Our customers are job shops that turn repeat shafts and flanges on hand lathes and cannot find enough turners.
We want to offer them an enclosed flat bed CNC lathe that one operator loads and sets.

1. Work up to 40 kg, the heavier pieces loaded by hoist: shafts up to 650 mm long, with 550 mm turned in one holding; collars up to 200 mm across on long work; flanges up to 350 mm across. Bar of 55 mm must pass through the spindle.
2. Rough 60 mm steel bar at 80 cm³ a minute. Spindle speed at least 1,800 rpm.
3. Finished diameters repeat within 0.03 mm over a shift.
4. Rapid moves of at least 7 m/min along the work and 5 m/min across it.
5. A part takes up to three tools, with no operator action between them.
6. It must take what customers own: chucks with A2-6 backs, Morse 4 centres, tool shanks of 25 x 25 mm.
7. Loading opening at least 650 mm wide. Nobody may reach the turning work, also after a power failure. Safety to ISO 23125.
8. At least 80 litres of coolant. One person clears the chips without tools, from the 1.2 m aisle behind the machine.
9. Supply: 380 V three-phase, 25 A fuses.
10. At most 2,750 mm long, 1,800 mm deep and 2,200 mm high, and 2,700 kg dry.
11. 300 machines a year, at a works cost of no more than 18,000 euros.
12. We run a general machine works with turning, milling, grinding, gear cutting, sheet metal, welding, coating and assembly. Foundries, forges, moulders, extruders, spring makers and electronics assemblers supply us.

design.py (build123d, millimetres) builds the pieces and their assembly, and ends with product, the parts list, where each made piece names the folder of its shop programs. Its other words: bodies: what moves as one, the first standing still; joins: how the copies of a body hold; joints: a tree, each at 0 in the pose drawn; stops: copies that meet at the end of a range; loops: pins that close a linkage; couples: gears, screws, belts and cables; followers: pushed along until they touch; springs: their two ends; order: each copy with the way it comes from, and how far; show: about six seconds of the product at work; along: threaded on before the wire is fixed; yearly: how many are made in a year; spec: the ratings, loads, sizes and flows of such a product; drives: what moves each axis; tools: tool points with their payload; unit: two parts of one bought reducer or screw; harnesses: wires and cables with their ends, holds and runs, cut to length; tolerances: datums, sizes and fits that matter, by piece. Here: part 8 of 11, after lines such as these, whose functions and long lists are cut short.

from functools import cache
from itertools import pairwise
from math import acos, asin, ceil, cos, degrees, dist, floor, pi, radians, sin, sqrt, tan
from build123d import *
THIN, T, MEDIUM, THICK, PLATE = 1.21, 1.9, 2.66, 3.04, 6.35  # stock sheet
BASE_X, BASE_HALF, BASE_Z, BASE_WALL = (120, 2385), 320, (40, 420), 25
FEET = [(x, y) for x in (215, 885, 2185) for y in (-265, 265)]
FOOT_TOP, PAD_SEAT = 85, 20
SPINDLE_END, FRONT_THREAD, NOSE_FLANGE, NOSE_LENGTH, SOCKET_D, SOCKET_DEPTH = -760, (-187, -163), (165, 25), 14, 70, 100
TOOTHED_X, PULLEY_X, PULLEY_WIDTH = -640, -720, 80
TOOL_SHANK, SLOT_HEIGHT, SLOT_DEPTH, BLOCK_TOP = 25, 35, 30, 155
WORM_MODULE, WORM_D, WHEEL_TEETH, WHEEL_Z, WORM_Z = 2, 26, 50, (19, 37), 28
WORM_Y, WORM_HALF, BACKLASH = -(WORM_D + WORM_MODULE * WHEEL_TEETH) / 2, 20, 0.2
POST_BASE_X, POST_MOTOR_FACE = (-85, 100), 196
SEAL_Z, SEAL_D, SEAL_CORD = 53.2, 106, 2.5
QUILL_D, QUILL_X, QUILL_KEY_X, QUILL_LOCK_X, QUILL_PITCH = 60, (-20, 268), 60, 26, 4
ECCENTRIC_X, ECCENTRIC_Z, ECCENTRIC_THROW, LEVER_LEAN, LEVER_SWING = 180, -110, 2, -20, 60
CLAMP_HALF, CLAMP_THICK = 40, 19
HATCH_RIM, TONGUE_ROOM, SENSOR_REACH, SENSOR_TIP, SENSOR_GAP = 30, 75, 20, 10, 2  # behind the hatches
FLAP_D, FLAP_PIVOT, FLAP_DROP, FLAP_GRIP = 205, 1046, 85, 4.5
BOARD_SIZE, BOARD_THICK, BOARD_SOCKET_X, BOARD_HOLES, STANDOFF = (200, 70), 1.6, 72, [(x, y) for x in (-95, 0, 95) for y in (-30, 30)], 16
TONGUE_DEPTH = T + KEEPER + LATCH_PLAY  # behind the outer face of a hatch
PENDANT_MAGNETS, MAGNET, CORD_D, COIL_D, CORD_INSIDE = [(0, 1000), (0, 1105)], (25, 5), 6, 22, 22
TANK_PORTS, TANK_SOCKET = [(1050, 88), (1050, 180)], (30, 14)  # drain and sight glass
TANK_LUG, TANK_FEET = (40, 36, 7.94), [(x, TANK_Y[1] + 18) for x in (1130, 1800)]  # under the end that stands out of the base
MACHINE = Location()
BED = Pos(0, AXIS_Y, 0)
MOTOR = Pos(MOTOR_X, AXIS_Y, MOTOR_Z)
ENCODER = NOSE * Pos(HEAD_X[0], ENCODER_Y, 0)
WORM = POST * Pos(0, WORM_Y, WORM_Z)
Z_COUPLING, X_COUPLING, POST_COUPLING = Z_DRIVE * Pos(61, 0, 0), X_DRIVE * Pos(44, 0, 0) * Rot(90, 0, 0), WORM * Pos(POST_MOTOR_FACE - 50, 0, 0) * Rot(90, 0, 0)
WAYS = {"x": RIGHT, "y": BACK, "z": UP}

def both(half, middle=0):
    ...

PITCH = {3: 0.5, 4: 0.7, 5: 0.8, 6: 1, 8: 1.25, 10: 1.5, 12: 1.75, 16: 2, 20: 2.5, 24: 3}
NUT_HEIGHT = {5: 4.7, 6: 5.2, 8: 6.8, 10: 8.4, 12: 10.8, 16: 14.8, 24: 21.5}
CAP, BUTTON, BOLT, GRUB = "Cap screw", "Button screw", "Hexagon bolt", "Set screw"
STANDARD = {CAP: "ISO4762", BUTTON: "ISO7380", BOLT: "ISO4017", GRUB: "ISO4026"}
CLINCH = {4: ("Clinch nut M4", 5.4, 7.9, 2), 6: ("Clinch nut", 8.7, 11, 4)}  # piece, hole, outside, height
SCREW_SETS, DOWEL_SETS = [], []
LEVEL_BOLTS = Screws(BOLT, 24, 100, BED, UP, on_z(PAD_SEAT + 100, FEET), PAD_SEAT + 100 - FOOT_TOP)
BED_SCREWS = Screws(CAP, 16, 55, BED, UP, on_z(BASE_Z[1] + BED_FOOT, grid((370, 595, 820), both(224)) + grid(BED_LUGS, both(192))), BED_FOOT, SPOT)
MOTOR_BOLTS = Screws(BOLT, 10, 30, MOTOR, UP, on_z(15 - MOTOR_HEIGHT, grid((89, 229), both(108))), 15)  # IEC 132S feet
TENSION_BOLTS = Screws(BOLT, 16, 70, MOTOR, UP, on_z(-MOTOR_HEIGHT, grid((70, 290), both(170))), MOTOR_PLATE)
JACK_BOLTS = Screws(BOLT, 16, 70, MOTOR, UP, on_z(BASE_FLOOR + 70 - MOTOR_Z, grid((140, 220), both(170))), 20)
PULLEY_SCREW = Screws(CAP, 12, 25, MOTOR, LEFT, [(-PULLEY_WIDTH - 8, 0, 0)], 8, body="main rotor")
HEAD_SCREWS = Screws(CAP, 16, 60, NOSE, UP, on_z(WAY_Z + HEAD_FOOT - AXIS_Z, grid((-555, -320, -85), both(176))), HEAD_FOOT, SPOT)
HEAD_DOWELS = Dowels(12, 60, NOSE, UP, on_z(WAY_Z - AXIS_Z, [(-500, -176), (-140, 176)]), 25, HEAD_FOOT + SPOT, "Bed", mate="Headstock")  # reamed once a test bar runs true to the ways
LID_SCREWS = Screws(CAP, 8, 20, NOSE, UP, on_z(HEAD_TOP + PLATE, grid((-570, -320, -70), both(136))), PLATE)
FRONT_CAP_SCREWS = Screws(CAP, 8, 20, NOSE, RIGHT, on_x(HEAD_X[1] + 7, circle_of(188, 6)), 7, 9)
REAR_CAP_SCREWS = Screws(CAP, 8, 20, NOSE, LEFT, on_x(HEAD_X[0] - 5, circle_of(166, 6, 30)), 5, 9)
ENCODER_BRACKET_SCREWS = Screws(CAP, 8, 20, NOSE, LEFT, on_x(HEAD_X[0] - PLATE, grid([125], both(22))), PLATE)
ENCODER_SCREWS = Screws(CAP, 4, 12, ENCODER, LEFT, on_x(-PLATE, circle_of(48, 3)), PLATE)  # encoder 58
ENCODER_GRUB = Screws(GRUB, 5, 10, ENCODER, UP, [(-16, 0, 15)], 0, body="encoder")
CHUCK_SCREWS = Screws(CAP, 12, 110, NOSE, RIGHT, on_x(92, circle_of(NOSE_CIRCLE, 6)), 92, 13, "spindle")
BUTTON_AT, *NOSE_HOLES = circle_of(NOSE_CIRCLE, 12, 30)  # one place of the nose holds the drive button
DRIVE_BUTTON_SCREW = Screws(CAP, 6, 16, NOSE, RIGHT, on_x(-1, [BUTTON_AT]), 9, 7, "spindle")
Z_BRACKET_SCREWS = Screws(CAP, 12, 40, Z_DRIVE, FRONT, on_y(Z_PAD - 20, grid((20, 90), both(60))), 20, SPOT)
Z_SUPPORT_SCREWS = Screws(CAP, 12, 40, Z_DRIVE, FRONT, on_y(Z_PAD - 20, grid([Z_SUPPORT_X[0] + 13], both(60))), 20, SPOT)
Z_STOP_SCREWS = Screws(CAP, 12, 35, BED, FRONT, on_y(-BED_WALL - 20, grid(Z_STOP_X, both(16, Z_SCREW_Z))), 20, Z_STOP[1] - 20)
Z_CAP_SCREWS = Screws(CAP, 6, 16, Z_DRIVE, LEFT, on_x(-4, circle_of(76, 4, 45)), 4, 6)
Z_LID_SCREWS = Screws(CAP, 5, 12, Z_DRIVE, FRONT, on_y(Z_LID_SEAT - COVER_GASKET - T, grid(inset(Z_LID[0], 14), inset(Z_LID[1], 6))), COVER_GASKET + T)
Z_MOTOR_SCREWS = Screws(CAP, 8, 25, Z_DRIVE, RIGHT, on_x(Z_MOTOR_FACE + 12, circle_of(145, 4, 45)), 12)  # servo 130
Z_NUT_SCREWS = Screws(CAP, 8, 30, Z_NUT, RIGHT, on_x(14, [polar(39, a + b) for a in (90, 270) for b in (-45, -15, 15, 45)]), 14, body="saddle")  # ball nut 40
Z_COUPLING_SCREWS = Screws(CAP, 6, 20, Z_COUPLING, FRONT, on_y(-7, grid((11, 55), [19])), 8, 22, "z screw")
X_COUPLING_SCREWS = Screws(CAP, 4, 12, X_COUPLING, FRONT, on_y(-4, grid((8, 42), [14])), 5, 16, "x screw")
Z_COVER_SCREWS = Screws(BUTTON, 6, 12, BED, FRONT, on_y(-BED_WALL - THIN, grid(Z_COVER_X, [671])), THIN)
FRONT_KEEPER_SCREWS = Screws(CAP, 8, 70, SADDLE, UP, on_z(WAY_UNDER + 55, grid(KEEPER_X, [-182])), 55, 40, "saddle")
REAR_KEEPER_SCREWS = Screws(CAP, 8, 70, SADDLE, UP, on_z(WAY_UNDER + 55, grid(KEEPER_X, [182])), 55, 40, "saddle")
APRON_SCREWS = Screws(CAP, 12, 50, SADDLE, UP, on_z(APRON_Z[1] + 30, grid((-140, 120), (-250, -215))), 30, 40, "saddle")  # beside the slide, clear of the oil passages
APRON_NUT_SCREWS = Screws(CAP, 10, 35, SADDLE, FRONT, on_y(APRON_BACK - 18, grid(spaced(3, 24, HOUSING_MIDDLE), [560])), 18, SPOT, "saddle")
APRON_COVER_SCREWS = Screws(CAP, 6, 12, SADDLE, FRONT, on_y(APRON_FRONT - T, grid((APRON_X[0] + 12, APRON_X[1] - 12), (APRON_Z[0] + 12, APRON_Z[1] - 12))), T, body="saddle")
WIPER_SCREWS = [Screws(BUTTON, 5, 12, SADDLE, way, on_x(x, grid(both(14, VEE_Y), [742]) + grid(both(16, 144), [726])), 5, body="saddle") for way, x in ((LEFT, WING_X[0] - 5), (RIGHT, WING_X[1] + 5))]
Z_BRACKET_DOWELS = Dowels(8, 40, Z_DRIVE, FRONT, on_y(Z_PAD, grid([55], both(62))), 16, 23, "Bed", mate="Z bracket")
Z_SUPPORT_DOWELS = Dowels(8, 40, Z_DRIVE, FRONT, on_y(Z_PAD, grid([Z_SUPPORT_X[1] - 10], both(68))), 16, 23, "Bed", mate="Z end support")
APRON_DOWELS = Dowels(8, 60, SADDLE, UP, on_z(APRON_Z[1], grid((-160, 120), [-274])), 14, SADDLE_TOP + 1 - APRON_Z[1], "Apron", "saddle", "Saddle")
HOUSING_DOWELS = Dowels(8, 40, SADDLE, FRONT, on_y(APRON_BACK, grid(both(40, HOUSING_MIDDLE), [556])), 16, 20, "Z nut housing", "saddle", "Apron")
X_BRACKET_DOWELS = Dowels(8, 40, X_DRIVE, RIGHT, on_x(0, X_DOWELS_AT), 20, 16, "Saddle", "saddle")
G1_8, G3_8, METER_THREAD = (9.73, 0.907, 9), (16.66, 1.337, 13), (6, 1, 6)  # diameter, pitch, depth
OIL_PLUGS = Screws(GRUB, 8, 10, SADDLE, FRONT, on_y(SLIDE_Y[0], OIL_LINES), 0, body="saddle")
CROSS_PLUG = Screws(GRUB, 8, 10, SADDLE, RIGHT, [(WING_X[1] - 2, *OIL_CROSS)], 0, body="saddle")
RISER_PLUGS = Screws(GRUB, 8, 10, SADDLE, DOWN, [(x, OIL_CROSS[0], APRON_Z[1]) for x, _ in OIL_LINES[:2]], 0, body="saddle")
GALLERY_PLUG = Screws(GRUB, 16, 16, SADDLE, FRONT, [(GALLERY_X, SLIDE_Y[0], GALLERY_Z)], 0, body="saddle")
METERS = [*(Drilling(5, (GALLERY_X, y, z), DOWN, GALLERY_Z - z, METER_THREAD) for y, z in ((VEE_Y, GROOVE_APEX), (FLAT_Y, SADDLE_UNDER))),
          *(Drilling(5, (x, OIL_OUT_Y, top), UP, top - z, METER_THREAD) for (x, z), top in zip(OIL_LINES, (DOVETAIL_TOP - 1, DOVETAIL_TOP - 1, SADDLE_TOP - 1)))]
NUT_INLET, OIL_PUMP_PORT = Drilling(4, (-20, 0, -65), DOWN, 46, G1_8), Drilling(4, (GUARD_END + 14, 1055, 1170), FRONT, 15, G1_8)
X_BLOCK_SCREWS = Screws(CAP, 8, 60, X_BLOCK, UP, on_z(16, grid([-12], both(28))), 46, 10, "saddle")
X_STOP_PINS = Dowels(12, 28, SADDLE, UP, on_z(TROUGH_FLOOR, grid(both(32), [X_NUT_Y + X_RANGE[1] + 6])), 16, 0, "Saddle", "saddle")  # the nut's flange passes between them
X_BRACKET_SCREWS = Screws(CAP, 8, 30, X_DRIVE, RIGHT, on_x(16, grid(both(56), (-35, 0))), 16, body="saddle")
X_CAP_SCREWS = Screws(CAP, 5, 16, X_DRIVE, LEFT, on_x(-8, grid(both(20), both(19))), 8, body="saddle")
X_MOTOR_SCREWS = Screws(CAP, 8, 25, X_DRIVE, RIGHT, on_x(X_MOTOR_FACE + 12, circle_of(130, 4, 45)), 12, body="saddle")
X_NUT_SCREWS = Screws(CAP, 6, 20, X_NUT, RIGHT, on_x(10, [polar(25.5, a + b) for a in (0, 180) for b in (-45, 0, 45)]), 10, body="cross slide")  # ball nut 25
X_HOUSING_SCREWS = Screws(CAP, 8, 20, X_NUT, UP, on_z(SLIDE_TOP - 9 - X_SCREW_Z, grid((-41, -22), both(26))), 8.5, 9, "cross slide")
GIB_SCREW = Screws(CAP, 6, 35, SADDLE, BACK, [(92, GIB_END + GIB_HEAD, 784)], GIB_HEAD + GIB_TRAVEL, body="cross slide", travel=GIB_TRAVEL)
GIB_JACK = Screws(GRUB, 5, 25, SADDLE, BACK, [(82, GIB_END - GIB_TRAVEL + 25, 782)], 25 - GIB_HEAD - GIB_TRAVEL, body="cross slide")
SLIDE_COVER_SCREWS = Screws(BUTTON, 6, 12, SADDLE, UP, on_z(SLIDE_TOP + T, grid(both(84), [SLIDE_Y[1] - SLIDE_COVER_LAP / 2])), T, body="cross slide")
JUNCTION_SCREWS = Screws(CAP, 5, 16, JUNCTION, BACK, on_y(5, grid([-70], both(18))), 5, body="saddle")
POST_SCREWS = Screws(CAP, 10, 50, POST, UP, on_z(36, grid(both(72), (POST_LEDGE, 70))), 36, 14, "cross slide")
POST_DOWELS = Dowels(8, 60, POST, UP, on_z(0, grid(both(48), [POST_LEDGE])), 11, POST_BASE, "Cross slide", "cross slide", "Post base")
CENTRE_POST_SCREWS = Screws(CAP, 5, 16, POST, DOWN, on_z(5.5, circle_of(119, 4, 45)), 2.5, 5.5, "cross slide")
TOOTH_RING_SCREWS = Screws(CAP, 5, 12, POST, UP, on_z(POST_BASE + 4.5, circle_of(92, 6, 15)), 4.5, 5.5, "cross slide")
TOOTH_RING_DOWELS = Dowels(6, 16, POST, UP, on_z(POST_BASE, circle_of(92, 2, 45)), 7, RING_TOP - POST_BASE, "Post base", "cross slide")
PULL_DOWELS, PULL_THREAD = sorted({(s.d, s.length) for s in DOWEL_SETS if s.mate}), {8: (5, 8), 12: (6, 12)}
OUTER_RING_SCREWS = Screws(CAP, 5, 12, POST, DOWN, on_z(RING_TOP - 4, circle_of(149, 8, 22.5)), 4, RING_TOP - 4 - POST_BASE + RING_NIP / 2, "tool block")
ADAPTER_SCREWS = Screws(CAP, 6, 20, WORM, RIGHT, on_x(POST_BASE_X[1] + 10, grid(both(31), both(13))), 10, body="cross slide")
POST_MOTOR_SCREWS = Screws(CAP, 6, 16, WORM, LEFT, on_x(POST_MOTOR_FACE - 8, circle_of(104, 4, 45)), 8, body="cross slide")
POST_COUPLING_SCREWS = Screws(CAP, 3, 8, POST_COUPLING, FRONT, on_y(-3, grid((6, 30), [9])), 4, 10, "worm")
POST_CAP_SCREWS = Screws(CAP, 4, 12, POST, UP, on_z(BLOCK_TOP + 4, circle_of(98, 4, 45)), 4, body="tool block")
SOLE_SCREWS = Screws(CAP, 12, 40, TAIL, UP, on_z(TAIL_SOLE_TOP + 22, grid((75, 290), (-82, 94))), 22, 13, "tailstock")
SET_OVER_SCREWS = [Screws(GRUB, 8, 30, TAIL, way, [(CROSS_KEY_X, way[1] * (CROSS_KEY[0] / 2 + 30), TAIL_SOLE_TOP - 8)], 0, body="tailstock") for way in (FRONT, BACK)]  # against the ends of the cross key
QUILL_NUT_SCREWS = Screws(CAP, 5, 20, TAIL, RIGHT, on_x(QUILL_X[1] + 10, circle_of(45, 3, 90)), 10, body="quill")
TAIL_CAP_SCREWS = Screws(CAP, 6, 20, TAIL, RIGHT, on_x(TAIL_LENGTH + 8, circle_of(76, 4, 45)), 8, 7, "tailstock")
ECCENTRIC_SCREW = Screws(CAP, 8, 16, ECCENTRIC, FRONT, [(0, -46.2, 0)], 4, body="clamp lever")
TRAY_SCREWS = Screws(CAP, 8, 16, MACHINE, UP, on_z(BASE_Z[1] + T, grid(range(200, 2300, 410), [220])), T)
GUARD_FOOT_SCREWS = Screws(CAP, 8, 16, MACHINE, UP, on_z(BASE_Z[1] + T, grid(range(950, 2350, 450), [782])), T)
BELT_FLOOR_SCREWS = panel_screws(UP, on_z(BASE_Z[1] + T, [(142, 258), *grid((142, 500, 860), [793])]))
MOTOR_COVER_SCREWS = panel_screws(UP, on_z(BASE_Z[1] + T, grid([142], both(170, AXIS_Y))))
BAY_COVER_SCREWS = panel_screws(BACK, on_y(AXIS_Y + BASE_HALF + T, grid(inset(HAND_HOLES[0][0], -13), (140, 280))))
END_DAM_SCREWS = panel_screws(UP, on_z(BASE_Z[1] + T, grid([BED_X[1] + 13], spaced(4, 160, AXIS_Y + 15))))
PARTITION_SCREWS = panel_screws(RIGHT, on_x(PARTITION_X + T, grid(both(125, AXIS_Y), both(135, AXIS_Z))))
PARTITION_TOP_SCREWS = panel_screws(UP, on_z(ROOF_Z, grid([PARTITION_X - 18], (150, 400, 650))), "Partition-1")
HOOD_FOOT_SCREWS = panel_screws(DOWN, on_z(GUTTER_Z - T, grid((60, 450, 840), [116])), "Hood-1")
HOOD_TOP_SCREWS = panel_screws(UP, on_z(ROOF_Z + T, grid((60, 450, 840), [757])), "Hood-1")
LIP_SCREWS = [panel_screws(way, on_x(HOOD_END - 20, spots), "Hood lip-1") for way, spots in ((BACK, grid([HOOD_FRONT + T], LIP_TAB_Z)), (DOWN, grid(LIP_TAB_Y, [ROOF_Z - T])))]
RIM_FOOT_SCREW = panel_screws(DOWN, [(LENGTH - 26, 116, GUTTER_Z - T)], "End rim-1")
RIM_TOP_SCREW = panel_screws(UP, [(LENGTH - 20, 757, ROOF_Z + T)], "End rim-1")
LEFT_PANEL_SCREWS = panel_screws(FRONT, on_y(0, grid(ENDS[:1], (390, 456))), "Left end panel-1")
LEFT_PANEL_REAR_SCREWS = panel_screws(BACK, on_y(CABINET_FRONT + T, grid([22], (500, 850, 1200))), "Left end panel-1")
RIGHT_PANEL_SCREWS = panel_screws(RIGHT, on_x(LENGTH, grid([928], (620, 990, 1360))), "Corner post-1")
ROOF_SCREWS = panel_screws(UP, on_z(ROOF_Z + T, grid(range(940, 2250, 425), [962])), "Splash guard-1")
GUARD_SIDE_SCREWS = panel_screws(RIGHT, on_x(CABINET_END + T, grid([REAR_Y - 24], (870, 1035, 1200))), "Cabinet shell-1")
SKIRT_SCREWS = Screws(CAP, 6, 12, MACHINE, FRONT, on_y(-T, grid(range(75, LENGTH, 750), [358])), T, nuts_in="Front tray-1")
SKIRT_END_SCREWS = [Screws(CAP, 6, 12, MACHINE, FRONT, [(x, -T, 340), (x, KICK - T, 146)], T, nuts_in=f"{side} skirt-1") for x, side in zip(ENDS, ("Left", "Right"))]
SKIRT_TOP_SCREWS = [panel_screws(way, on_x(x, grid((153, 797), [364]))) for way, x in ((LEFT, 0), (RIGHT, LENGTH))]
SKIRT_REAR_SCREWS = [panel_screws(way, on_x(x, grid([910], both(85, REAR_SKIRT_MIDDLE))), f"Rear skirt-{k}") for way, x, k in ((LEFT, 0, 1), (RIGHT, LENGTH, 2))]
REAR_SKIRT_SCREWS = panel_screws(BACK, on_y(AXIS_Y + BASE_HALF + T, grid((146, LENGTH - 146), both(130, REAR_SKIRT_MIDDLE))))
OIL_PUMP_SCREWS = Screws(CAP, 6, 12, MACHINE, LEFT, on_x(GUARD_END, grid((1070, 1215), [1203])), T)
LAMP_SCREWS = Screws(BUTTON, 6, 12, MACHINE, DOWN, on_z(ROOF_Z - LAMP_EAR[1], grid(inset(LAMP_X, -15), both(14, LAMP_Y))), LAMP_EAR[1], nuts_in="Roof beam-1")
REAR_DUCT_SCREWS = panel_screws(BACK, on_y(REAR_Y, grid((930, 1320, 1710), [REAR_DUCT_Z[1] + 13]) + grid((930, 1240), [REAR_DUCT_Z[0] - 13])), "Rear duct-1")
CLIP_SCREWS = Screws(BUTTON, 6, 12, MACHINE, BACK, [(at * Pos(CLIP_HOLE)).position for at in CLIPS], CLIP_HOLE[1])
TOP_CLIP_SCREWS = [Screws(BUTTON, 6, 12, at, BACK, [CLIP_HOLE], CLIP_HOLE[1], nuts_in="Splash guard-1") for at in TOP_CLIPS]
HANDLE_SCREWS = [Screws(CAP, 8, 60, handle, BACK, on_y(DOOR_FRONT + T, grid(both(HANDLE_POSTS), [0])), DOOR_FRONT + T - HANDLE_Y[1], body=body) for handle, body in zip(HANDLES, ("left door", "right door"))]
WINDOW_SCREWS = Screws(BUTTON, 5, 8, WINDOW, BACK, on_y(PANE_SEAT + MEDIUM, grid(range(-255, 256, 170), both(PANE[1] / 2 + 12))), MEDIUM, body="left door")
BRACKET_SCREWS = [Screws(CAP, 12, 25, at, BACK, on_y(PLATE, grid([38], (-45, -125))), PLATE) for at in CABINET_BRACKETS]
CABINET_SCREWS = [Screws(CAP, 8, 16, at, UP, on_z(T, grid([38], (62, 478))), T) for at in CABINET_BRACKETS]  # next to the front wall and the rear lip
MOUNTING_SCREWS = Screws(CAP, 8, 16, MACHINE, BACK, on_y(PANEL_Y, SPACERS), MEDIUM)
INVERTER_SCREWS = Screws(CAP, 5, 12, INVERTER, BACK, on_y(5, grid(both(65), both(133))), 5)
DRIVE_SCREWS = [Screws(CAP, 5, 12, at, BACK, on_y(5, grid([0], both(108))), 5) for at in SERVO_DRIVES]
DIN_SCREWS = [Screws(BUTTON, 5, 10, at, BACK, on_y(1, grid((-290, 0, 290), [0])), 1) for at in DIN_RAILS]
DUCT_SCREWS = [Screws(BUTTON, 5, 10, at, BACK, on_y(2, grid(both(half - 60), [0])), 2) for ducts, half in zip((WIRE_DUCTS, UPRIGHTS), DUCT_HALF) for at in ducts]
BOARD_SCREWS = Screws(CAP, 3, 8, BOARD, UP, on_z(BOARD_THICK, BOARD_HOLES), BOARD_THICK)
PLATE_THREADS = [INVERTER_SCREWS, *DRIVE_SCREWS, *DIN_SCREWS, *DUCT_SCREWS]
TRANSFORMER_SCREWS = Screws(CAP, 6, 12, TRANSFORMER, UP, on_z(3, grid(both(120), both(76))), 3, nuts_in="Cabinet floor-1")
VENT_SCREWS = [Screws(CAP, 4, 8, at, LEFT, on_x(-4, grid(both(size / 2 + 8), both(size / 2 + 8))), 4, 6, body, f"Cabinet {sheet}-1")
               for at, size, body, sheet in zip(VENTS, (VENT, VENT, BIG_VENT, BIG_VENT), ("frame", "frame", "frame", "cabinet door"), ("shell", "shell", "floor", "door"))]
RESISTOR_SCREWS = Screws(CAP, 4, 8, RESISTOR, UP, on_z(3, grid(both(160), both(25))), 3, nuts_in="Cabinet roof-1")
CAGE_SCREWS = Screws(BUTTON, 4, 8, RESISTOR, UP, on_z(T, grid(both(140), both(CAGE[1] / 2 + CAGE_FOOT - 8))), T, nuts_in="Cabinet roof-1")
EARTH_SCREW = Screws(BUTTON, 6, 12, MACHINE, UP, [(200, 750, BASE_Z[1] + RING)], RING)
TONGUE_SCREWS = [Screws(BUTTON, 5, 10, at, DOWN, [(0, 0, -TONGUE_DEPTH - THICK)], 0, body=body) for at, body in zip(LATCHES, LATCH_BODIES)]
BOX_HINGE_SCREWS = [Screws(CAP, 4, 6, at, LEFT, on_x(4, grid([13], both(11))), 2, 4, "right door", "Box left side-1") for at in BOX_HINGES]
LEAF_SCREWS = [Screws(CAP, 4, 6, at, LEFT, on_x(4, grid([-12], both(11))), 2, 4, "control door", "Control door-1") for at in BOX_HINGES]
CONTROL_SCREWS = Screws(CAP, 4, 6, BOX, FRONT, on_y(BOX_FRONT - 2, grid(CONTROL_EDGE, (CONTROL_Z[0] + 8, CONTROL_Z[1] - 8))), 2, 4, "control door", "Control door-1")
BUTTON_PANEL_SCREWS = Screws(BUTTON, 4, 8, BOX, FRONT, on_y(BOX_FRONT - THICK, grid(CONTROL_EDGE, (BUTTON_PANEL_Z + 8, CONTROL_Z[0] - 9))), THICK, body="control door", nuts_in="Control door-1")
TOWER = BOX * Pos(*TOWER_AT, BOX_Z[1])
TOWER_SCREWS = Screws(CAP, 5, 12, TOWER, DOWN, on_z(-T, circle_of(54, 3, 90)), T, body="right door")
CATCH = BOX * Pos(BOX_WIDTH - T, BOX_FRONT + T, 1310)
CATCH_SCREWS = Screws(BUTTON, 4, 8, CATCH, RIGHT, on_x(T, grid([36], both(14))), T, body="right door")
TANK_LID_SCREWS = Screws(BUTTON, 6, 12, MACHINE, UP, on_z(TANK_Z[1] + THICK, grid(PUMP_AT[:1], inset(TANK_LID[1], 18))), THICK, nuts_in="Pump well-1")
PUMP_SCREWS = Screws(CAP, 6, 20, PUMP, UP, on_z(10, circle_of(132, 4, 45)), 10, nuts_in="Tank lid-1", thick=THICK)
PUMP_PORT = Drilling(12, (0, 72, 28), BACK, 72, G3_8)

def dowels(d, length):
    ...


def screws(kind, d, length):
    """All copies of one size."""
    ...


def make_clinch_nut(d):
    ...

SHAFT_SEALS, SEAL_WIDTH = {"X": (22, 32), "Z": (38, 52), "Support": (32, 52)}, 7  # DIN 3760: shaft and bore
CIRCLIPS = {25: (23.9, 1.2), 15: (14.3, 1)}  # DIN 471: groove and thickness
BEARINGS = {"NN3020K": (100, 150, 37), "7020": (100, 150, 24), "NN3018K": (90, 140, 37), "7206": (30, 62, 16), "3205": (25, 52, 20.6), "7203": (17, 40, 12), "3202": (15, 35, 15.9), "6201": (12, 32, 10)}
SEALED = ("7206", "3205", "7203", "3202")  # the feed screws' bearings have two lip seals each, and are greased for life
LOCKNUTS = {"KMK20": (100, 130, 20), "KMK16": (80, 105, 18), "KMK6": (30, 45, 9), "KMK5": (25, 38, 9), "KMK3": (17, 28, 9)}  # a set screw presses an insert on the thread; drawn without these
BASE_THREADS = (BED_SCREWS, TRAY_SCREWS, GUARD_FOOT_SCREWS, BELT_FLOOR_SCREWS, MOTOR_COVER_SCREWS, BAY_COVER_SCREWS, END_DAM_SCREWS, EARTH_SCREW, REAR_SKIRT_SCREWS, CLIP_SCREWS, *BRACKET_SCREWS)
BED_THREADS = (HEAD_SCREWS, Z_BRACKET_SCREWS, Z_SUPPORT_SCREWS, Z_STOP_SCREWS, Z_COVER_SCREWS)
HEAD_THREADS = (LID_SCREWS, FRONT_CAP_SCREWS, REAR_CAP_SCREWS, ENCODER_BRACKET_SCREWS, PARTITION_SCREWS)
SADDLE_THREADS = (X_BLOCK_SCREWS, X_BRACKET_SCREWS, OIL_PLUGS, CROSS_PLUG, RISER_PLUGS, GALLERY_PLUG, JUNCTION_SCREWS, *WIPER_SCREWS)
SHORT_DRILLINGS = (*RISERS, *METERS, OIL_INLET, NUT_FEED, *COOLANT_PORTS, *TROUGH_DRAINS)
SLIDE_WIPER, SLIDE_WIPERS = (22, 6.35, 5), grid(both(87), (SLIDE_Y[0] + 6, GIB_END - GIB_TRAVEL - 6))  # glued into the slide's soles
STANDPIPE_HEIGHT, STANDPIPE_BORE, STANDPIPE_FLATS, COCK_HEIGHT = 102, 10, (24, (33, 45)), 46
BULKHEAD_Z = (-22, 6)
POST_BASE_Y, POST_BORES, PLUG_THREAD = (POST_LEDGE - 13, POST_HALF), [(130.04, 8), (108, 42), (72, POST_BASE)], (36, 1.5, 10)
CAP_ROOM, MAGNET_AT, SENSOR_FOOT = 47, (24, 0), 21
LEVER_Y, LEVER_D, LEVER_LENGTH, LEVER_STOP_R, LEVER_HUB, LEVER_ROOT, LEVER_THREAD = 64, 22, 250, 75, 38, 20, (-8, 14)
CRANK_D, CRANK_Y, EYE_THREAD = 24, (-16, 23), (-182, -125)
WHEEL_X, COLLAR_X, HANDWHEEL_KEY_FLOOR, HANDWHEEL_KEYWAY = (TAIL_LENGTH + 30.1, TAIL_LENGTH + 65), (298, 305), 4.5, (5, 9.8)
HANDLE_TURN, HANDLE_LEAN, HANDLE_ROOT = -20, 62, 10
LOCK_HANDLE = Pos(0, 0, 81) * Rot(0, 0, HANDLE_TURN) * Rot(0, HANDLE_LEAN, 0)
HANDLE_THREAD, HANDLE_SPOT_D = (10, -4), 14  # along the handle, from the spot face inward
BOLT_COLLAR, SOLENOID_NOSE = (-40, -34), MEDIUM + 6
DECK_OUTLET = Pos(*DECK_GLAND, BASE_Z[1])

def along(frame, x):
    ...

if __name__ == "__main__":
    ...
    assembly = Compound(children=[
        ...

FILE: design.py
        *[at * make_clinch_nut(6) for s in SCREW_SETS if s.d == 6 for at in s.nuts.values()],  # Clinch nut
        *[at * make_clinch_nut(4) for s in SCREW_SETS if s.d == 4 for at in s.nuts.values()],  # Clinch nut M4
        *dowels(6, 16),  # Dowel 6x16
        *dowels(8, 40),  # Dowel 8x40
        *dowels(8, 60),  # Dowel 8x60
        *dowels(12, 28),  # Dowel 12x28
        *dowels(12, 60),  # Dowel 12x60
        *screws(BUTTON, 4, 8),  # Button screw M4x8
        *screws(BUTTON, 5, 8),  # Button screw M5x8
        *screws(BUTTON, 5, 10),  # Button screw M5x10
        *screws(BUTTON, 5, 12),  # Button screw M5x12
        *screws(BUTTON, 6, 12),  # Button screw M6x12
        *screws(CAP, 3, 8),  # Cap screw M3x8
        *screws(CAP, 4, 6),  # Cap screw M4x6
        *screws(CAP, 4, 8),  # Cap screw M4x8
        *screws(CAP, 4, 12),  # Cap screw M4x12
        *screws(CAP, 5, 12),  # Cap screw M5x12
        *screws(CAP, 5, 16),  # Cap screw M5x16
        *screws(CAP, 5, 20),  # Cap screw M5x20
        *screws(CAP, 6, 12),  # Cap screw M6x12
        *screws(CAP, 6, 16),  # Cap screw M6x16
        *screws(CAP, 6, 20),  # Cap screw M6x20
        *screws(CAP, 6, 35),  # Cap screw M6x35
        *screws(CAP, 8, 16),  # Cap screw M8x16
        *screws(CAP, 8, 20),  # Cap screw M8x20
        *screws(CAP, 8, 25),  # Cap screw M8x25
        *screws(CAP, 8, 30),  # Cap screw M8x30
        *screws(CAP, 8, 60),  # Cap screw M8x60
        *screws(CAP, 8, 70),  # Cap screw M8x70
        *screws(CAP, 10, 35),  # Cap screw M10x35
        *screws(CAP, 10, 50),  # Cap screw M10x50
        *screws(CAP, 12, 25),  # Cap screw M12x25
        *screws(CAP, 12, 35),  # Cap screw M12x35
        *screws(CAP, 12, 40),  # Cap screw M12x40
        *screws(CAP, 12, 50),  # Cap screw M12x50
        *screws(CAP, 12, 110),  # Cap screw M12x110
        *screws(CAP, 16, 55),  # Cap screw M16x55
        *screws(CAP, 16, 60),  # Cap screw M16x60
        *screws(BOLT, 10, 30),  # Hexagon bolt M10x30
        *screws(BOLT, 16, 70),  # Hexagon bolt M16x70
        *screws(BOLT, 24, 100),  # Hexagon bolt M24x100
        *screws(GRUB, 5, 10),  # Set screw M5x10
        *screws(GRUB, 5, 25),  # Set screw M5x25
        *screws(GRUB, 8, 10),  # Set screw M8x10
        *screws(GRUB, 8, 30),  # Set screw M8x30
        *screws(GRUB, 16, 16),  # Set screw M16x16
    ])


# ---------------------------------------------------------------- the product
WHITE, DARK, GREY, BED_GREY = "#f1f1f4 paint", "#434c66 paint", "#aab0bd paint", "#7d8799 paint"
IRON, SHEET, STEEL, MILD = "cast iron GJL-300", "steel DC01", "steel C45", "mild steel S235"


def made(material, finish, *names):
    return {name: {"folder": name.lower().replace(" ", "_"), "material": material, "finish": finish} for name in names}


def bought(what, finish="steel", grams=None, **more):
    return {"bought": what, "finish": finish, **({"grams": grams} if grams else {}), **more}


def thread(male, d, pitch, axis, span, at=MACHINE):
    ends = [tuple((at * Pos(Vector(WAYS[axis]) * s)).position) for s in span]
    return {"male": male, "d": d, "pitch": pitch, "from": ends[0], "to": ends[1]}


def tapped(frame, s):
    """The threads that a set of screws needs in a bought unit."""
    return [thread(False, s.d, PITCH[s.d], "z", (-s.grip, -s.length - 2 * PITCH[s.d]), frame.inverse() * place) for place in s.places]


def port_thread(hole):
    return thread(False, *hole.thread[:2], "z", (0, -hole.thread[2]), hole.place)


def copies(piece, first, last=None):
    """The names of copies 1 to first, or first to last."""
    return [f"{piece}-{k}" for k in (range(first, last + 1) if last else range(1, first + 1))]


def ones(*pieces):
    return [f"{piece}-1" for piece in pieces]


def spot(place):
    return tuple(place.position)


def way_of(place, sign=1):
    return tuple(place.z_axis.direction * sign)


MAIN_MOTOR, Z_SERVO, X_SERVO = "inverter motor IEC 132S B3, 380 V 5.5 kW", "servo motor 130, 220 V 7.5 N m, absolute encoder", "servo motor 110, 220 V 6 N m, absolute encoder"
POST_MOTOR, CHUCK, CONTROL = "tool post motor 380 V 120 W 1400 rpm", "three-jaw scroll chuck 250, A2-6", "lathe controller 24 V 40 W with 8.4 inch screen"
GUARD_LOCK, JOG_PENDANT = "guard locking solenoid bolt 24 V 6 W, spring to lock, power to release, with monitoring contact and key release", "jog handwheel pendant 5 V with three-position enabling switch and coiled cord"
PIECES = {
    **made(IRON, BED_GREY, "Base", "Bed", "Headstock", "Z bracket", "Z end support"),
    **made(IRON, GREY, "Saddle", "Apron", "X bracket"),
    **made(IRON, "#8d9094 paint", "Tailstock body", "Tailstock sole"),
    **made(IRON, "steel", "Cross slide", "Gib", "Post base", "Z nut housing", "X nut housing", "X end support"),
    **made("cast iron", "blackened steel", "Spindle pulley", "Motor pulley", "Handwheel"),
    **made("alloy steel 42CrMo4", "steel", "Spindle", "Worm", "Tooth ring", "Outer tooth ring", "Lock ring", "Lifting screw", "Pawl", "Clutch pin"),
    **made("spring steel", "steel", "Pawl spring", "Clutch spring"),
    **made(STEEL, "steel", "Drive button", "Inner spacer", "Outer spacer", "Nut spacer", "Rear sleeve", "Z spacer", "X spacer", "Spindle toothed pulley", "Front keeper", "Rear keeper", "Centre post", "Thrust sleeve", "Tool block",
           "Front setting ring", "Rear setting ring", "Quill", "Quill key", "Quill screw", "Eccentric shaft", "Clamp lever", "Eye bolt"),
    **made(STEEL, "blackened steel", "Front cap", "Rear cap", "Z bearing cap", "X bearing cap", "Worm plug", "Tailstock cap", "Lock screw", "Lock handle", "Eccentric washer", "Pulley washer", "Levelling pad", "Stop block"),
    **made(MILD, BED_GREY, "Headstock lid", "Motor plate", "Encoder bracket", "Cabinet bracket"),
    **made(MILD, "steel", "Clamp plate", "Lower rail", "Rail ledge"),
    **made(MILD, WHITE, "Latch keeper", "Skirt cleat", "Plate spacer", "Roller pad", "Bore tube"),
    **made(MILD, DARK, "Window surround", "Tank socket", "Tank lug"),
    **made("bronze CuSn12", "bronze", "Worm wheel", "Quill nut"),
    **made("brass C360", "brass", "Lock pad"),
    **made("aluminium 6061-T6", "aluminium", "Encoder pulley", "Motor adapter", "Post cap", "Handle post"),
    **made("aluminium 6063-T6", "aluminium", "Handle bar"),
    **made("stainless steel 304", "stainless steel", "Sill", "Z screw cover", "Slide cover", "Groove cover", "Standpipe", "Z bracket lid"),
    **made("PTFE slideway liner", "#3f7f78 plastic", "Vee liner", "Flat liner"),
    **made("rubber NBR", "black rubber", "Vee wiper", "Flat wiper", "Cover gasket", "Window gasket", "Z bracket gasket"),
    **made("PC", "clear", "Window pane"),
    **made("FR4", "green", "Relay board"),
    **made(SHEET, WHITE, "Belt floor", "Tie bar", "Partition", "Front tray", "Roof beam", "Upper rail", "Hood", "Left end panel", "Right end panel", "End rim", "End hatch", "Bore flap", "Front hatch", "Splash guard", "Guard floor", "Guard end", "Corner post",
           "Upper rear cover", "Lower rear cover", "Rear duct", "Rear duct end", "Right door", "Box left side", "Box right side", "Box top", "Box chin", "Pocket liner", "Pocket end", "Cable duct", "Duct end", "Control door",
           "Cabinet shell", "Cabinet roof", "Cabinet floor", "Cabinet door", "Hood lip", "Door jamb", "Sensor bracket", "End dam", "Duct flange", "Box frame", "Box collar", "Duct floor", "Wheel cover", "Wheel cover end"),
    **made(SHEET, DARK, "Motor cover", "Bay cover", "Front skirt", "Left skirt", "Right skirt", "Rear skirt", "Left door", "Window frame", "Tank trough", "Tank end", "Tank rear end", "Tank baffle", "Tank lid", "Chip tray", "Tray runner", "Pump well", "Well end"),
    **made(SHEET, GREY, "Apron cover"),
    **made(SHEET, "#5a5c64 paint", "Button panel"),
    **made(SHEET, "zinc steel", "Latch tongue", "Cabinet tongue"),
    **made("galvanised steel DX51D", "zinc steel", "Mounting plate", "Resistor cage"),
    "Dark door rib": {"folder": "door_rib", "material": SHEET, "finish": DARK},
    "White door rib": {"folder": "door_rib", "material": SHEET, "finish": WHITE},
    **{s.piece: {"bought": f"{STANDARD[s.kind]} M{s.d}x{s.length}"} for s in SCREW_SETS},
    **{f"Nut M{d}": {"bought": f"ISO4032 M{d}"} for d in NUT_HEIGHT},
    **{f"Dowel {size}": {"bought": f"ISO2338 {size}"} for size in ("6x16", "10x40", "12x28")},
    **{f"Dowel {d}x{length}": bought(f"pull dowel with internal thread, ISO 8733, {d} m6 x {length}") for d, length in PULL_DOWELS},
    **{f"{axis} shaft seal": bought(f"shaft seal DIN 3760 {shaft}x{outside}x{SEAL_WIDTH}", "black rubber", material="rubber NBR") for axis, (shaft, outside) in SHAFT_SEALS.items()},
    "Support end cover": bought("rubber-covered end cover 52x7", "black rubber", material="rubber NBR"),
    **{f"{name} {ring} ring": bought(f"{'cylindrical roller' if 'NN' in name else 'ball' if name[0] == '6' else 'angular contact ball'} bearing {name}{'-2RS' * (name in SEALED)}") for name in BEARINGS for ring in ("inner", "outer")},
    **{f"Locknut {name}": bought(f"slotted locknut {name} with locking insert") for name in LOCKNUTS},
    **{f"Panel nut M{d}": bought(f"thin panel nut M{d}", "zinc steel") for d in (12, 16, 22, 25, 32, 40)},
    **{f"Thrust bearing {name}": bought(f"thrust ball bearing {name}") for name in (51103, 51105)},
    "Washer M12": {"bought": "ISO7089 M12"},
    "Lock washer": bought("pair of wedge-locking washers M12", "zinc steel"),
    **{piece: {"bought": f"CLINCH M{d}"} for d, (piece, *_) in CLINCH.items()},
    "Cover stud": {"bought": "STUD M5x12", "finish": WHITE},
    "Earth stud": {"bought": "STUD M5x12", "finish": WHITE},
    "Standoff": {"bought": f"STANDOFF M3x{STANDOFF}"},
    "Flap rivet": {"bought": f"RIVET 6x{FLAP_GRIP}"},
    "Wave washer": {"bought": "DIN137 M6"},
    "Station magnet": {"bought": "MAGNET 6x3"},
    "Post seal": {"bought": f"ORING {SEAL_D}x{SEAL_CORD}", "material": "rubber NBR"},
    **{f"Circlip {d}": bought(f"circlip DIN 471 {d}x{thick}", "blackened steel", material="spring steel", flexible=True) for d, (_, thick) in CIRCLIPS.items()},
    "Metering plug": bought("oil metering plug M6", "brass", material="brass C360"),
    "Metering unit": bought("oil metering unit G1/8, push-in 4", "brass", material="brass C360"),
    "Oil union": bought("straight fitting G1/8, push-in 4", "brass", material="brass C360"),
    "Oil elbow": bought("swivel elbow fitting G1/8, push-in 4", "brass", material="brass C360"),
    "Coolant elbow": bought("swivel elbow fitting G3/8, push-in 16", "chrome", material="brass C360"),
    "Oil bulkhead": bought("bulkhead socket G1/8, M16", "brass", material="brass C360"),
    "Coolant bulkhead": bought("bulkhead socket G3/8, M22", "chrome", material="brass C360"),
    "Ball oiler": bought("press-in ball oiler 8, DIN 3410 F", "brass", material="brass C360"),
    "Tube clip": bought("self-adhesive tube clip 4", "black plastic", material="PA6"),
    "Spindle key": bought("low parallel key 22x9x90"),
    "Wheel key": bought("parallel key 6x6x16"),
    "Handwheel key": bought("parallel key 5x5x25"),
    "Cross key": bought("square key 20x20x160, round ends"),
    "Blanking plug": bought("push-in blanking plug 40", "black plastic", material="PA6"),
    "Slide wiper": bought("felt wiper strip 6 x 6", "dark grey plastic", material="felt"),
    "Saddle buffer": bought("rubber buffer 30 x 20 on a steel core, M8 stud", "black rubber", 45),
    "Tailstock buffer": bought("rubber buffer 30 x 45 on a steel core, M8 stud", "black rubber", 90),
    "Door buffer": bought("rubber buffer 20 x 30, M6 stud", "black rubber", 20),
    "Tank foot": bought("levelling foot, pad 40, M10 x 80 stem", grams=110),
    "V belt": bought("V-belt SPA 1900", "black rubber", 230, material="rubber"),
    "Encoder belt": bought("timing belt 790-5M-15", "black rubber", 45, material="rubber"),  # drawn without its teeth
    "Main motor case": bought(MAIN_MOTOR, "#5b6f86 paint", 62000),
    "Main motor shaft": bought(MAIN_MOTOR),
    "Encoder case": bought("spindle encoder 58, 5 V 1024 lines", "black paint", 280),
    "Encoder shaft": bought("spindle encoder 58, 5 V 1024 lines", "steel", 40),
    "Chuck body": bought(CHUCK, "steel", 28000),
    "Chuck jaw": bought(CHUCK, "steel", 1100),
    "Z screw": bought("ball screw 40 x 10", "steel", 10500),
    "Z nut": bought("ball screw 40 x 10", "steel", 1500),
    "X screw": bought("ball screw 25 x 5", "steel", 1300),
    "X nut": bought("ball screw 25 x 5", "steel", 380),
    "Z coupling": bought("clamping jaw coupling 55, bores 22 and 22", "aluminium", 350),
    "X coupling": bought("clamping jaw coupling 40, bores 14 and 19", "aluminium", 140),
    "Post coupling": bought("clamping jaw coupling 25, bores 12 and 12", "aluminium", 35),
    "Z servo case": bought(Z_SERVO, "black paint", 8400),
    "Z servo shaft": bought(Z_SERVO),
    "X servo case": bought(X_SERVO, "black paint", 6300),
    "X servo shaft": bought(X_SERVO),
    "Post motor case": bought(POST_MOTOR, "#b4bccd paint", 3000),
    "Post motor shaft": bought(POST_MOTOR),
    "Coolant cock": bought("ball cock G3/8", "chrome", 90),
    "Cock plug": bought("ball cock G3/8", "chrome", 25),
    "Nozzle connector": bought("connector G3/8 for jointed hose", "#f08a30 plastic", 7, material="acetal (POM)"),
    "Coolant nozzle": bought("jointed coolant hose 330", "#1f2c9c plastic", 60, material="acetal (POM)"),
    "Nozzle tip": bought("round nozzle for jointed hose", "#f08a30 plastic", 8, material="acetal (POM)"),
    "Junction box": bought("sealed junction box with an M23 power socket 630 V and two heavy-duty sockets 500 V", "aluminium", 520),
    "Station sensor": bought("four-station Hall sensor disc 24 V", "black plastic", 45),
    "Tool screw": bought("square head tool post screw with collar M12x55", "blackened steel"),
    "Turning tool": bought("turning tool holder 25 x 25 with CNMG 12 insert", "blackened steel"),
    "Wrench": bought("tool post T-wrench, 12 square", "blackened steel"),
    "Dead centre": bought("dead centre MT4"),
    "Handle spindle": bought("revolving handle 24 x 72, M8", "zinc steel", material=STEEL),
    "Wheel handle": bought("revolving handle 24 x 72, M8", "black plastic", material="PA6"),
    "Ball knob": bought("ball knob 32, M10", "black plastic", 22),
    "Hinge pin half": bought("weld-on hinge 12 x 70", WHITE, 38, material=MILD),
    "Hinge socket half": bought("weld-on hinge 12 x 70", WHITE, 28, material=MILD),
    "Latch housing": bought("quarter-turn door latch with key lock", "black plastic", 45),
    "Latch handle": bought("quarter-turn door latch with key lock", "black plastic", 45),
    "Box hinge fixed leaf": bought("die-cast butt hinge 40 x 40", "black paint", 28),
    "Box hinge door leaf": bought("die-cast butt hinge 40 x 40", "black paint", 24),
    "Magnet catch": bought("magnet catch 100 N", "black plastic", 80),
    "Lower roller": bought("grooved track roller 40 on ball bearing, M8 stud"),
    "Upper roller": bought("grooved track roller 32 on ball bearing, M8 stud"),
    "Conduit gland": bought("conduit gland M32", "zinc steel", 70),
    "Deck gland": bought("conduit gland M32 with cable seal, insert with 2 holes, IP68", "zinc steel", 90),
    "Conduit clip": bought("conduit clip 25", "zinc steel"),
    "Lead gland": bought("cable gland M16", "black plastic", 8),
    "Cable gland": bought("cable gland M16, 4 to 8", "grey plastic", 8),
    "Hatch gland": bought("cable gland M16, insert with 2 holes", "grey plastic", 8),
    "Roof gland": bought("cable gland M25, insert with 5 holes", "grey plastic", 20),
    "Tie mount": bought("self-adhesive cable tie mount 28 x 28", "white plastic", material="PA6"),
    "Supply gland": bought("cable gland M40", "#d8bc2a plastic", 45),
    "Work lamp": bought("LED machine lamp 24 V 12 W IP67", "white plastic", 600),
    "Oil pump": bought("timed way oil pump 2 l, 220 V 25 W", "#d9d4bd plastic", 2600),
    "Door sensor": bought("inductive safety interlock switch M12, 24 V", "chrome", 35),
    "Guard lock": bought(GUARD_LOCK, "zinc steel", 210),
    "Lock bolt": bought(GUARD_LOCK),
    "Door edge": bought("self-adhesive rubber strip 20 x 3", "black rubber", material="rubber NBR"),
    **{f"{side} partition seal": bought(f"self-adhesive rubber strip 20 x 3 x {long}", "black rubber", material="rubber NBR") for side, long in (("Front", 460), ("Rear", 360))},
    "Duct seal": bought("self-adhesive closed-cell foam strip 12 x 6 x 320", "black rubber", material="foam"),
    "Seam seal": bought("self-adhesive foam strip 10 x 1.5", "black rubber", material="foam"),
    "Drain plug": bought("hexagon plug G3/8 with bonded seal", "zinc steel"),
    "Sight glass": bought("level sight plug G3/8 with bonded seal", "brass", material="brass C360"),
    "Controller": bought(CONTROL, "#5c5d61 plastic", 3200),
    "Screen": bought(CONTROL, "#7d7365 plastic", 150),
    "Program keypad": bought(CONTROL, "#e4e5e8 plastic", 40),
    "Machine keypad": bought(CONTROL, "#e4e5e8 plastic", 40),
    "Emergency stop": bought("latching emergency stop button 22, 24 V", "#c0282a plastic", 60),
    "Green button": bought("push button 22 green, 24 V", "#1f9a72 plastic", 40),
    "Red button": bought("push button 22 red, 24 V", "#d0202e plastic", 40),
    "Signal tower": bought("signal tower, three-colour LED in an opal shade, 24 V 5 W", "#f4f2f8 plastic", 550),
    "Antenna": bought("elbow aerial, M12 bulkhead", "black plastic", 20),
    "Pendant": bought(JOG_PENDANT, "#c9c6c0 plastic", 450),
    "Pendant cord": bought(JOG_PENDANT, "#2c2c30 plastic", 190),
    "Pendant magnet": {"bought": f"MAGNET {MAGNET[0]}x{MAGNET[1]}"},
    "Inverter": bought("inverter 380 V 5.5 kW with two-channel STO", "dark grey plastic", 4500),
    "Servo drive": bought("servo drive 220 V 1.5 kW with two-channel STO", "grey plastic", 2400),
    "DIN rail": bought("DIN rail 35 x 7.5 x 620", "zinc steel"),
    "Wire duct": bought("slotted wire duct 40 x 60 x 620", "grey plastic", 250),
    "Wire duct cover": bought("wire duct cover 40 x 620", "grey plastic", 65),
    "Upright duct": bought("slotted wire duct 40 x 60 x 400", "grey plastic", 160),
    "Upright duct cover": bought("wire duct cover 40 x 400", "grey plastic", 42),
    "Earth bar": bought("earth terminal block, 18 ways 6 mm2, rail clip", "#6fae3a plastic", 130),
    "Spindle breaker": bought("circuit breaker 3-pole 400 V 20 A, rail clip", "white plastic", 350),
    "Transformer breaker": bought("transformer circuit breaker 3-pole 400 V with overload release 4 to 6.3 A, rail clip", "white plastic", 350),
    "Servo breaker": bought("circuit breaker 3-pole 400 V 10 A, rail clip", "white plastic", 350),
    "Overload breaker": bought("circuit breaker 3-pole 400 V with overload release 0.4 to 0.63 A, rail clip", "grey plastic", 300),
    "Control breaker": bought("circuit breaker 2-pole 400 V 2 A, rail clip", "white plastic", 230),
    "Control supply": bought("power supply 220 V to 24 V 150 W, rail clip", "aluminium", 600),
    "Contactor": bought("contactor 400 V 25 A with mirror contact, coil 24 V, rail clip", "grey plastic", 400),
    "Safety relay": bought("configurable safety relay 24 V, 16 inputs, 8 outputs with delays, rail clip", "yellow plastic", 450),
    "Standstill monitor": bought("safe standstill monitor 24 V, senses the motor's voltage, rail clip", "yellow plastic", 180),
    "Terminal row": bought("row of 46 terminals 2.5 mm2, rail clip", "grey plastic", 380),
    "Transformer": bought("three-phase transformer 380 V to 220 V 4 kVA", "dark grey paint", 42000),
    "Filter fan": bought("filter fan 92, 24 V 5 W", "#3c3d40 plastic", 300),
    "Outlet filter": bought("outlet filter 92", "#3c3d40 plastic", 110),
    "Floor fan": bought("filter fan 172, 24 V 20 W, 200 m3/h", "#3c3d40 plastic", 1100),
    "Door filter": bought("outlet filter 172", "#3c3d40 plastic", 320),
    "Door seal": bought("self-adhesive foam strip 12 x 6", "black rubber", 35, material="foam"),
    "Box seal": bought("self-adhesive soft foam strip 10 x 6", "black rubber", 15, material="foam"),
    **{f"{seam} sealant": bought("oil-proof polyurethane seam sealant, gunned on", "white plastic", material="rubber PU") for seam in ("Pan", "Gutter")},
    "Duct plug": bought("blanking grommet 80", "black rubber", material="rubber NBR"),
    "Switch block": bought("switch-disconnector block 3-pole 400 V 40 A with earth terminal, clip mounted", "grey plastic", 240),
    "Main switch": bought("lockable rotary handle 66 x 66", "#f2c230 plastic", 90),
    "Main switch knob": bought("lockable rotary handle 66 x 66", "#c8242a plastic", 30),
    "Braking resistor": bought("braking resistor 75 ohm 800 W", "aluminium", 1500),
    "Coolant pump": bought("immersion coolant pump 380 V 120 W 25 l/min", "#5b6f86 paint", 5200),
    "Workpiece": bought("round steel bar 60", prop=True),
}
THREADS = {
    "Spindle": [thread(True, 100, 2, "x", FRONT_THREAD), thread(True, 80, 2, "x", (SPINDLE_END, PULLEY_X - 2)), *[thread(False, 12, PITCH[12], "x", (0, -NOSE_FLANGE[1]), Pos(0, *at)) for at in NOSE_HOLES]],
    "Z screw": [thread(True, 30, 1.5, "x", (44, 58))],
    "X screw": [thread(True, 17, 1, "x", (33, 44))],
    "Centre post": [thread(True, 25, 1.5, "z", (BLOCK_TOP, BLOCK_TOP + 12)), thread(True, 16, 1.5, "z", (BLOCK_TOP + 15, BLOCK_TOP + 40))],
    "Station sensor": [thread(False, 16, 1.5, "z", (SENSOR_FOOT, 42))],
    **{f"Locknut {name}": [thread(False, d, 2 if d > 50 else 1.5 if d > 20 else 1, "x", (0, width))] for name, (d, _, width) in LOCKNUTS.items()},
    **{f"Panel nut M{d}": [thread(False, d, 1 if d == 12 else 1.5, "z", (0, high))] for d, high in ((12, 4), (16, 4), (22, 5), (25, 5), (32, 5), (40, 6))},
    **{name: [thread(True, d, 1.5, "z", (0, -9))] for name, d in (("Conduit gland", 32), ("Deck gland", 32), ("Lead gland", 16), ("Cable gland", 16), ("Hatch gland", 16), ("Roof gland", 25), ("Supply gland", 40), ("Latch housing", 22))},
    **{name: [thread(True, 22, 1.5, "z", (0, -14))] for name in ("Main switch", "Emergency stop", "Green button", "Red button")},
    "Antenna": [thread(True, 12, 1, "z", (0, -9))],
    "Door sensor": [thread(True, 12, 1, "z", (0, SENSOR_TIP))],
    "Guard lock": [thread(True, 16, 1.5, "z", (0, SOLENOID_NOSE))],
    "Tank socket": [thread(False, *G3_8[:2], "z", (TANK_SOCKET[1], 0))],
    **{name: [thread(True, *G3_8[:2], "z", (0, -10))] for name in ("Drain plug", "Sight glass", "Nozzle connector")},
    **{name: [thread(True, 8, 1.25, "z", (0, -14))] for name in ("Saddle buffer", "Tailstock buffer")},
    "Door buffer": [thread(True, 6, 1, "z", (0, -12))],

    "Tank lug": [thread(False, 10, 1.5, "z", (TANK_LUG[2], 0))],
    "Tank foot": [thread(True, 10, 1.5, "z", (20, 100))],
    "Lower roller": [thread(True, 8, 1.25, "z", (0, -7.5))],
    "Upper roller": [thread(True, 8, 1.25, "z", (0, -12))],
    "Tool screw": [thread(True, 12, 1.75, "z", (55, 5))],
    "Handle spindle": [thread(True, 8, 1.25, "x", (0, -12))],
    "Ball knob": [thread(False, 10, 1.5, "z", (0, 17))],
    "Saddle": [port_thread(hole) for hole in SHORT_DRILLINGS if hole.thread],
    "Z nut housing": [port_thread(NUT_INLET)],
    "Coolant pump": [port_thread(PUMP_PORT)],
    "Metering plug": [thread(True, *METER_THREAD[:2], "z", (0, -4.5))],
    **{name: [thread(True, *port[:2], "z", (0, 3 - port[2]))] for name, port in (("Metering unit", G1_8), ("Oil union", G1_8), ("Oil elbow", G1_8), ("Coolant elbow", G3_8))},
    **{name: [thread(True, d, 1.5, "z", (0, BULKHEAD_Z[0])), *(thread(False, *port[:2], "z", (z, z + way * port[2])) for z, way in zip(BULKHEAD_Z, (1, -1)))] for name, d, port in (("Oil bulkhead", 16, G1_8), ("Coolant bulkhead", 22, G3_8))},
    "Standpipe": [thread(True, *G3_8[:2], "z", span) for span in ((-3, -11), (STANDPIPE_HEIGHT + 3, STANDPIPE_HEIGHT + 10))],
    "Coolant cock": [thread(False, *G3_8[:2], "z", span) for span in ((0, 12), (COCK_HEIGHT, COCK_HEIGHT - 12))],
    "Post base": [thread(False, *PLUG_THREAD[:2], "x", (0, PLUG_THREAD[2]), Pos(POST_BASE_X[0], WORM_Y, WORM_Z))],
    "Worm plug": [thread(True, *PLUG_THREAD[:2], "x", (2.5, 9.5))],
    "Quill screw": [thread(True, 12, 1.75, "x", (WHEEL_X[1] + 2, WHEEL_X[1] + 16))],
    "Tailstock body": [thread(False, 12, 1.75, "z", (55, 35), Pos(QUILL_LOCK_X, 0, 0)), thread(False, 12, 1.75, "y", (50, 31), Pos(QUILL_KEY_X, 0, 0))],
    "Quill key": [thread(True, 12, 1.75, "y", (50, 31))],
    "Lock screw": [thread(True, 12, 1.75, "z", (55, 38)), thread(False, HANDLE_ROOT, PITCH[HANDLE_ROOT], "z", HANDLE_THREAD, LOCK_HANDLE)],
    "Lock handle": [thread(True, HANDLE_ROOT, PITCH[HANDLE_ROOT], "z", (14, 0))],
    "Eccentric shaft": [thread(False, LEVER_ROOT, PITCH[LEVER_ROOT], "z", both(-LEVER_HUB / 2), Pos(0, LEVER_Y, 0) * Rot(0, LEVER_LEAN, 0))],
    "Clamp lever": [thread(True, LEVER_ROOT, PITCH[LEVER_ROOT], "z", LEVER_THREAD[::-1]), thread(True, 10, 1.5, "z", (LEVER_LENGTH + 3, LEVER_LENGTH + 15))],
    "Base": [thread(False, 24, PITCH[24], "z", (FOOT_TOP, BASE_Z[0]), Pos(x, y, 0)) for x, y in FEET] + [thread(False, 32, 1.5, "z", (0, -15), BED.inverse() * DECK_OUTLET)],
    "Eye bolt": [thread(True, 16, PITCH[16], "z", EYE_THREAD[::-1])],
    "Clamp plate": [thread(False, 16, PITCH[16], "z", (6, -CLAMP_THICK))],
    "Latch handle": [thread(False, 5, PITCH[5], "z", (-TONGUE_DEPTH - THICK, 0))],
    "Main motor shaft": tapped(MOTOR, PULLEY_SCREW),
    "Z coupling": tapped(Z_COUPLING, Z_COUPLING_SCREWS),
    "X coupling": tapped(X_COUPLING, X_COUPLING_SCREWS),
    "Post coupling": tapped(POST_COUPLING, POST_COUPLING_SCREWS),
    "Encoder case": tapped(ENCODER, ENCODER_SCREWS),
    "Post motor case": tapped(along(WORM, POST_MOTOR_FACE), POST_MOTOR_SCREWS),
    "Oil pump": [*tapped(MACHINE, OIL_PUMP_SCREWS), port_thread(OIL_PUMP_PORT)],
    "Signal tower": tapped(TOWER, TOWER_SCREWS),
    "Magnet catch": tapped(CATCH, CATCH_SCREWS),
}
for piece, threads in THREADS.items():
    PIECES[piece]["threads"] = threads

BODIES = {
    "frame": ["Base-1"],
    "spindle": ones("Spindle", "Drive button", "NN3020K inner ring", "NN3018K inner ring", "Front setting ring", "Rear setting ring", "Inner spacer", "Nut spacer", "Rear sleeve", "Locknut KMK20", "Locknut KMK16", "Spindle key", "Spindle toothed pulley", "Spindle pulley", "Chuck body") + copies("7020 inner ring", 2),
    "workpiece": ["Workpiece-1"],
    **{f"jaw {k}": [f"Chuck jaw-{k}"] for k in (1, 2, 3)},
    "main rotor": ones("Main motor shaft", "Motor pulley", "Pulley washer", "Lock washer"),
    "encoder": ones("Encoder shaft", "Encoder pulley"),
    "z screw": ones("Z screw", "3205 inner ring", "Circlip 25", "Z spacer", "Locknut KMK6", "Z coupling", "Z servo shaft") + copies("7206 inner ring", 2),
    "saddle": ones("Saddle", "Z nut", "Z nut housing", "Flat liner", "Front keeper", "Rear keeper", "Apron", "Apron cover", "X bracket", "X bearing cap", "X shaft seal", "X end support", "3202 outer ring", "X servo case", "Standpipe", "Coolant cock", "Nozzle connector", "Coolant nozzle", "Nozzle tip", "Junction box")
    + copies("Vee liner", 2) + copies("Vee wiper", 2) + copies("Flat wiper", 2) + copies("7203 outer ring", 2) + copies("Metering plug", len(METERS)) + ["Metering unit-1", "Oil union-1", "Oil elbow-4", "Coolant elbow-4"],
    "cock": ["Cock plug-1"],
    "x screw": ones("X screw", "3202 inner ring", "Circlip 15", "X spacer", "Locknut KMK3", "X coupling", "X servo shaft") + copies("7203 inner ring", 2),
    "cross slide": ones("Cross slide", "X nut", "X nut housing", "Gib", "Groove cover", "Slide cover", "Post base", "Centre post", "Worm plug", "Motor adapter", "Post motor case", "Tooth ring", "Post seal", "Locknut KMK5", "Station sensor", "Ball oiler")
    + copies("Thrust bearing 51105", 2) + copies("6201 outer ring", 2) + copies("Slide wiper", len(SLIDE_WIPERS)) + ["Panel nut M16-9"],
    "worm": ones("Worm", "Post coupling", "Post motor shaft") + copies("6201 inner ring", 2),
    "worm wheel": ["Worm wheel-1"],
    "lifting screw": ones("Lifting screw", "Wheel key", "Thrust sleeve"),
    "tool block": ones("Tool block", "Outer tooth ring", "Post cap", "Station magnet", "Turning tool", "Pawl spring", "Clutch spring") + copies("Dowel 10x40", 2) + copies("Tool screw", 12) + ["Ball oiler-4"],
    "pawl": ["Pawl-1"],
    "clutch pin": ["Clutch pin-1"],
    "lock ring": ["Lock ring-1"],
    "wrench": ["Wrench-1"],
    "tailstock": ones("Tailstock body", "Tailstock sole", "Cross key", "Quill key", "Thrust bearing 51103", "Tailstock cap", "Lock pad") + ["Dowel 10x40-3"] + copies("Ball oiler", 2, 3),
    "quill": ones("Quill", "Dead centre", "Quill nut"),
    "handwheel": ones("Quill screw", "Handwheel key", "Handwheel", "Washer M12", "Nut M12", "Handle spindle"),
    "wheel handle": ["Wheel handle-1"],
    "quill lock": ones("Lock screw", "Lock handle"),
    "clamp lever": ones("Eccentric shaft", "Eccentric washer", "Clamp lever", "Ball knob"),
    "eye bolt": ones("Eye bolt", "Clamp plate", "Nut M16"),
    "left door": ones("Left door", "Door edge", "Window gasket", "Window pane", "Window surround", "Window frame", "Handle bar")
    + [c for piece in ("Dark door rib", "Roller pad", "Lower roller", "Upper roller", "Nut M8", "Handle post") for c in copies(piece, 2)],
    "right door": ones("Right door", "Box left side", "Box right side", "Box top", "Box chin", "Pocket liner", "Box frame", "Cable duct", "Duct end", "Duct floor", "Duct plug", "Magnet catch", "Signal tower", "Antenna", "Pendant", "Pendant cord", "Lead gland", "Panel nut M16")
    + ["Handle bar-2", "Panel nut M12-5", "Conduit gland-6", "Panel nut M32-6"] + copies("White door rib", 2) + copies("Pocket end", 2) + copies("Box collar", 2) + copies("Box hinge fixed leaf", 2) + copies("Pendant magnet", 2)
    + [c for piece in ("Roller pad", "Lower roller", "Upper roller", "Nut M8", "Handle post") for c in copies(piece, 3, 4)],
    "control door": ones("Control door", "Box seal", "Controller", "Screen", "Program keypad", "Machine keypad", "Button panel", "Emergency stop", "Red button") + copies("Green button", 2) + copies("Panel nut M22", 5, 8) + copies("Box hinge door leaf", 2),
    "end hatch": ones("End hatch", "Bore tube", "Flap rivet", "Wave washer", "Latch housing", "Panel nut M22") + copies("Hinge socket half", 2),
    "end latch": ones("Latch handle", "Latch tongue"),
    "bore flap": ["Bore flap-1"],
    "front hatch": ["Front hatch-1", "Latch housing-2", "Panel nut M22-2"] + copies("Hinge socket half", 3, 4),
    "front latch": ["Latch handle-2", "Latch tongue-2"],
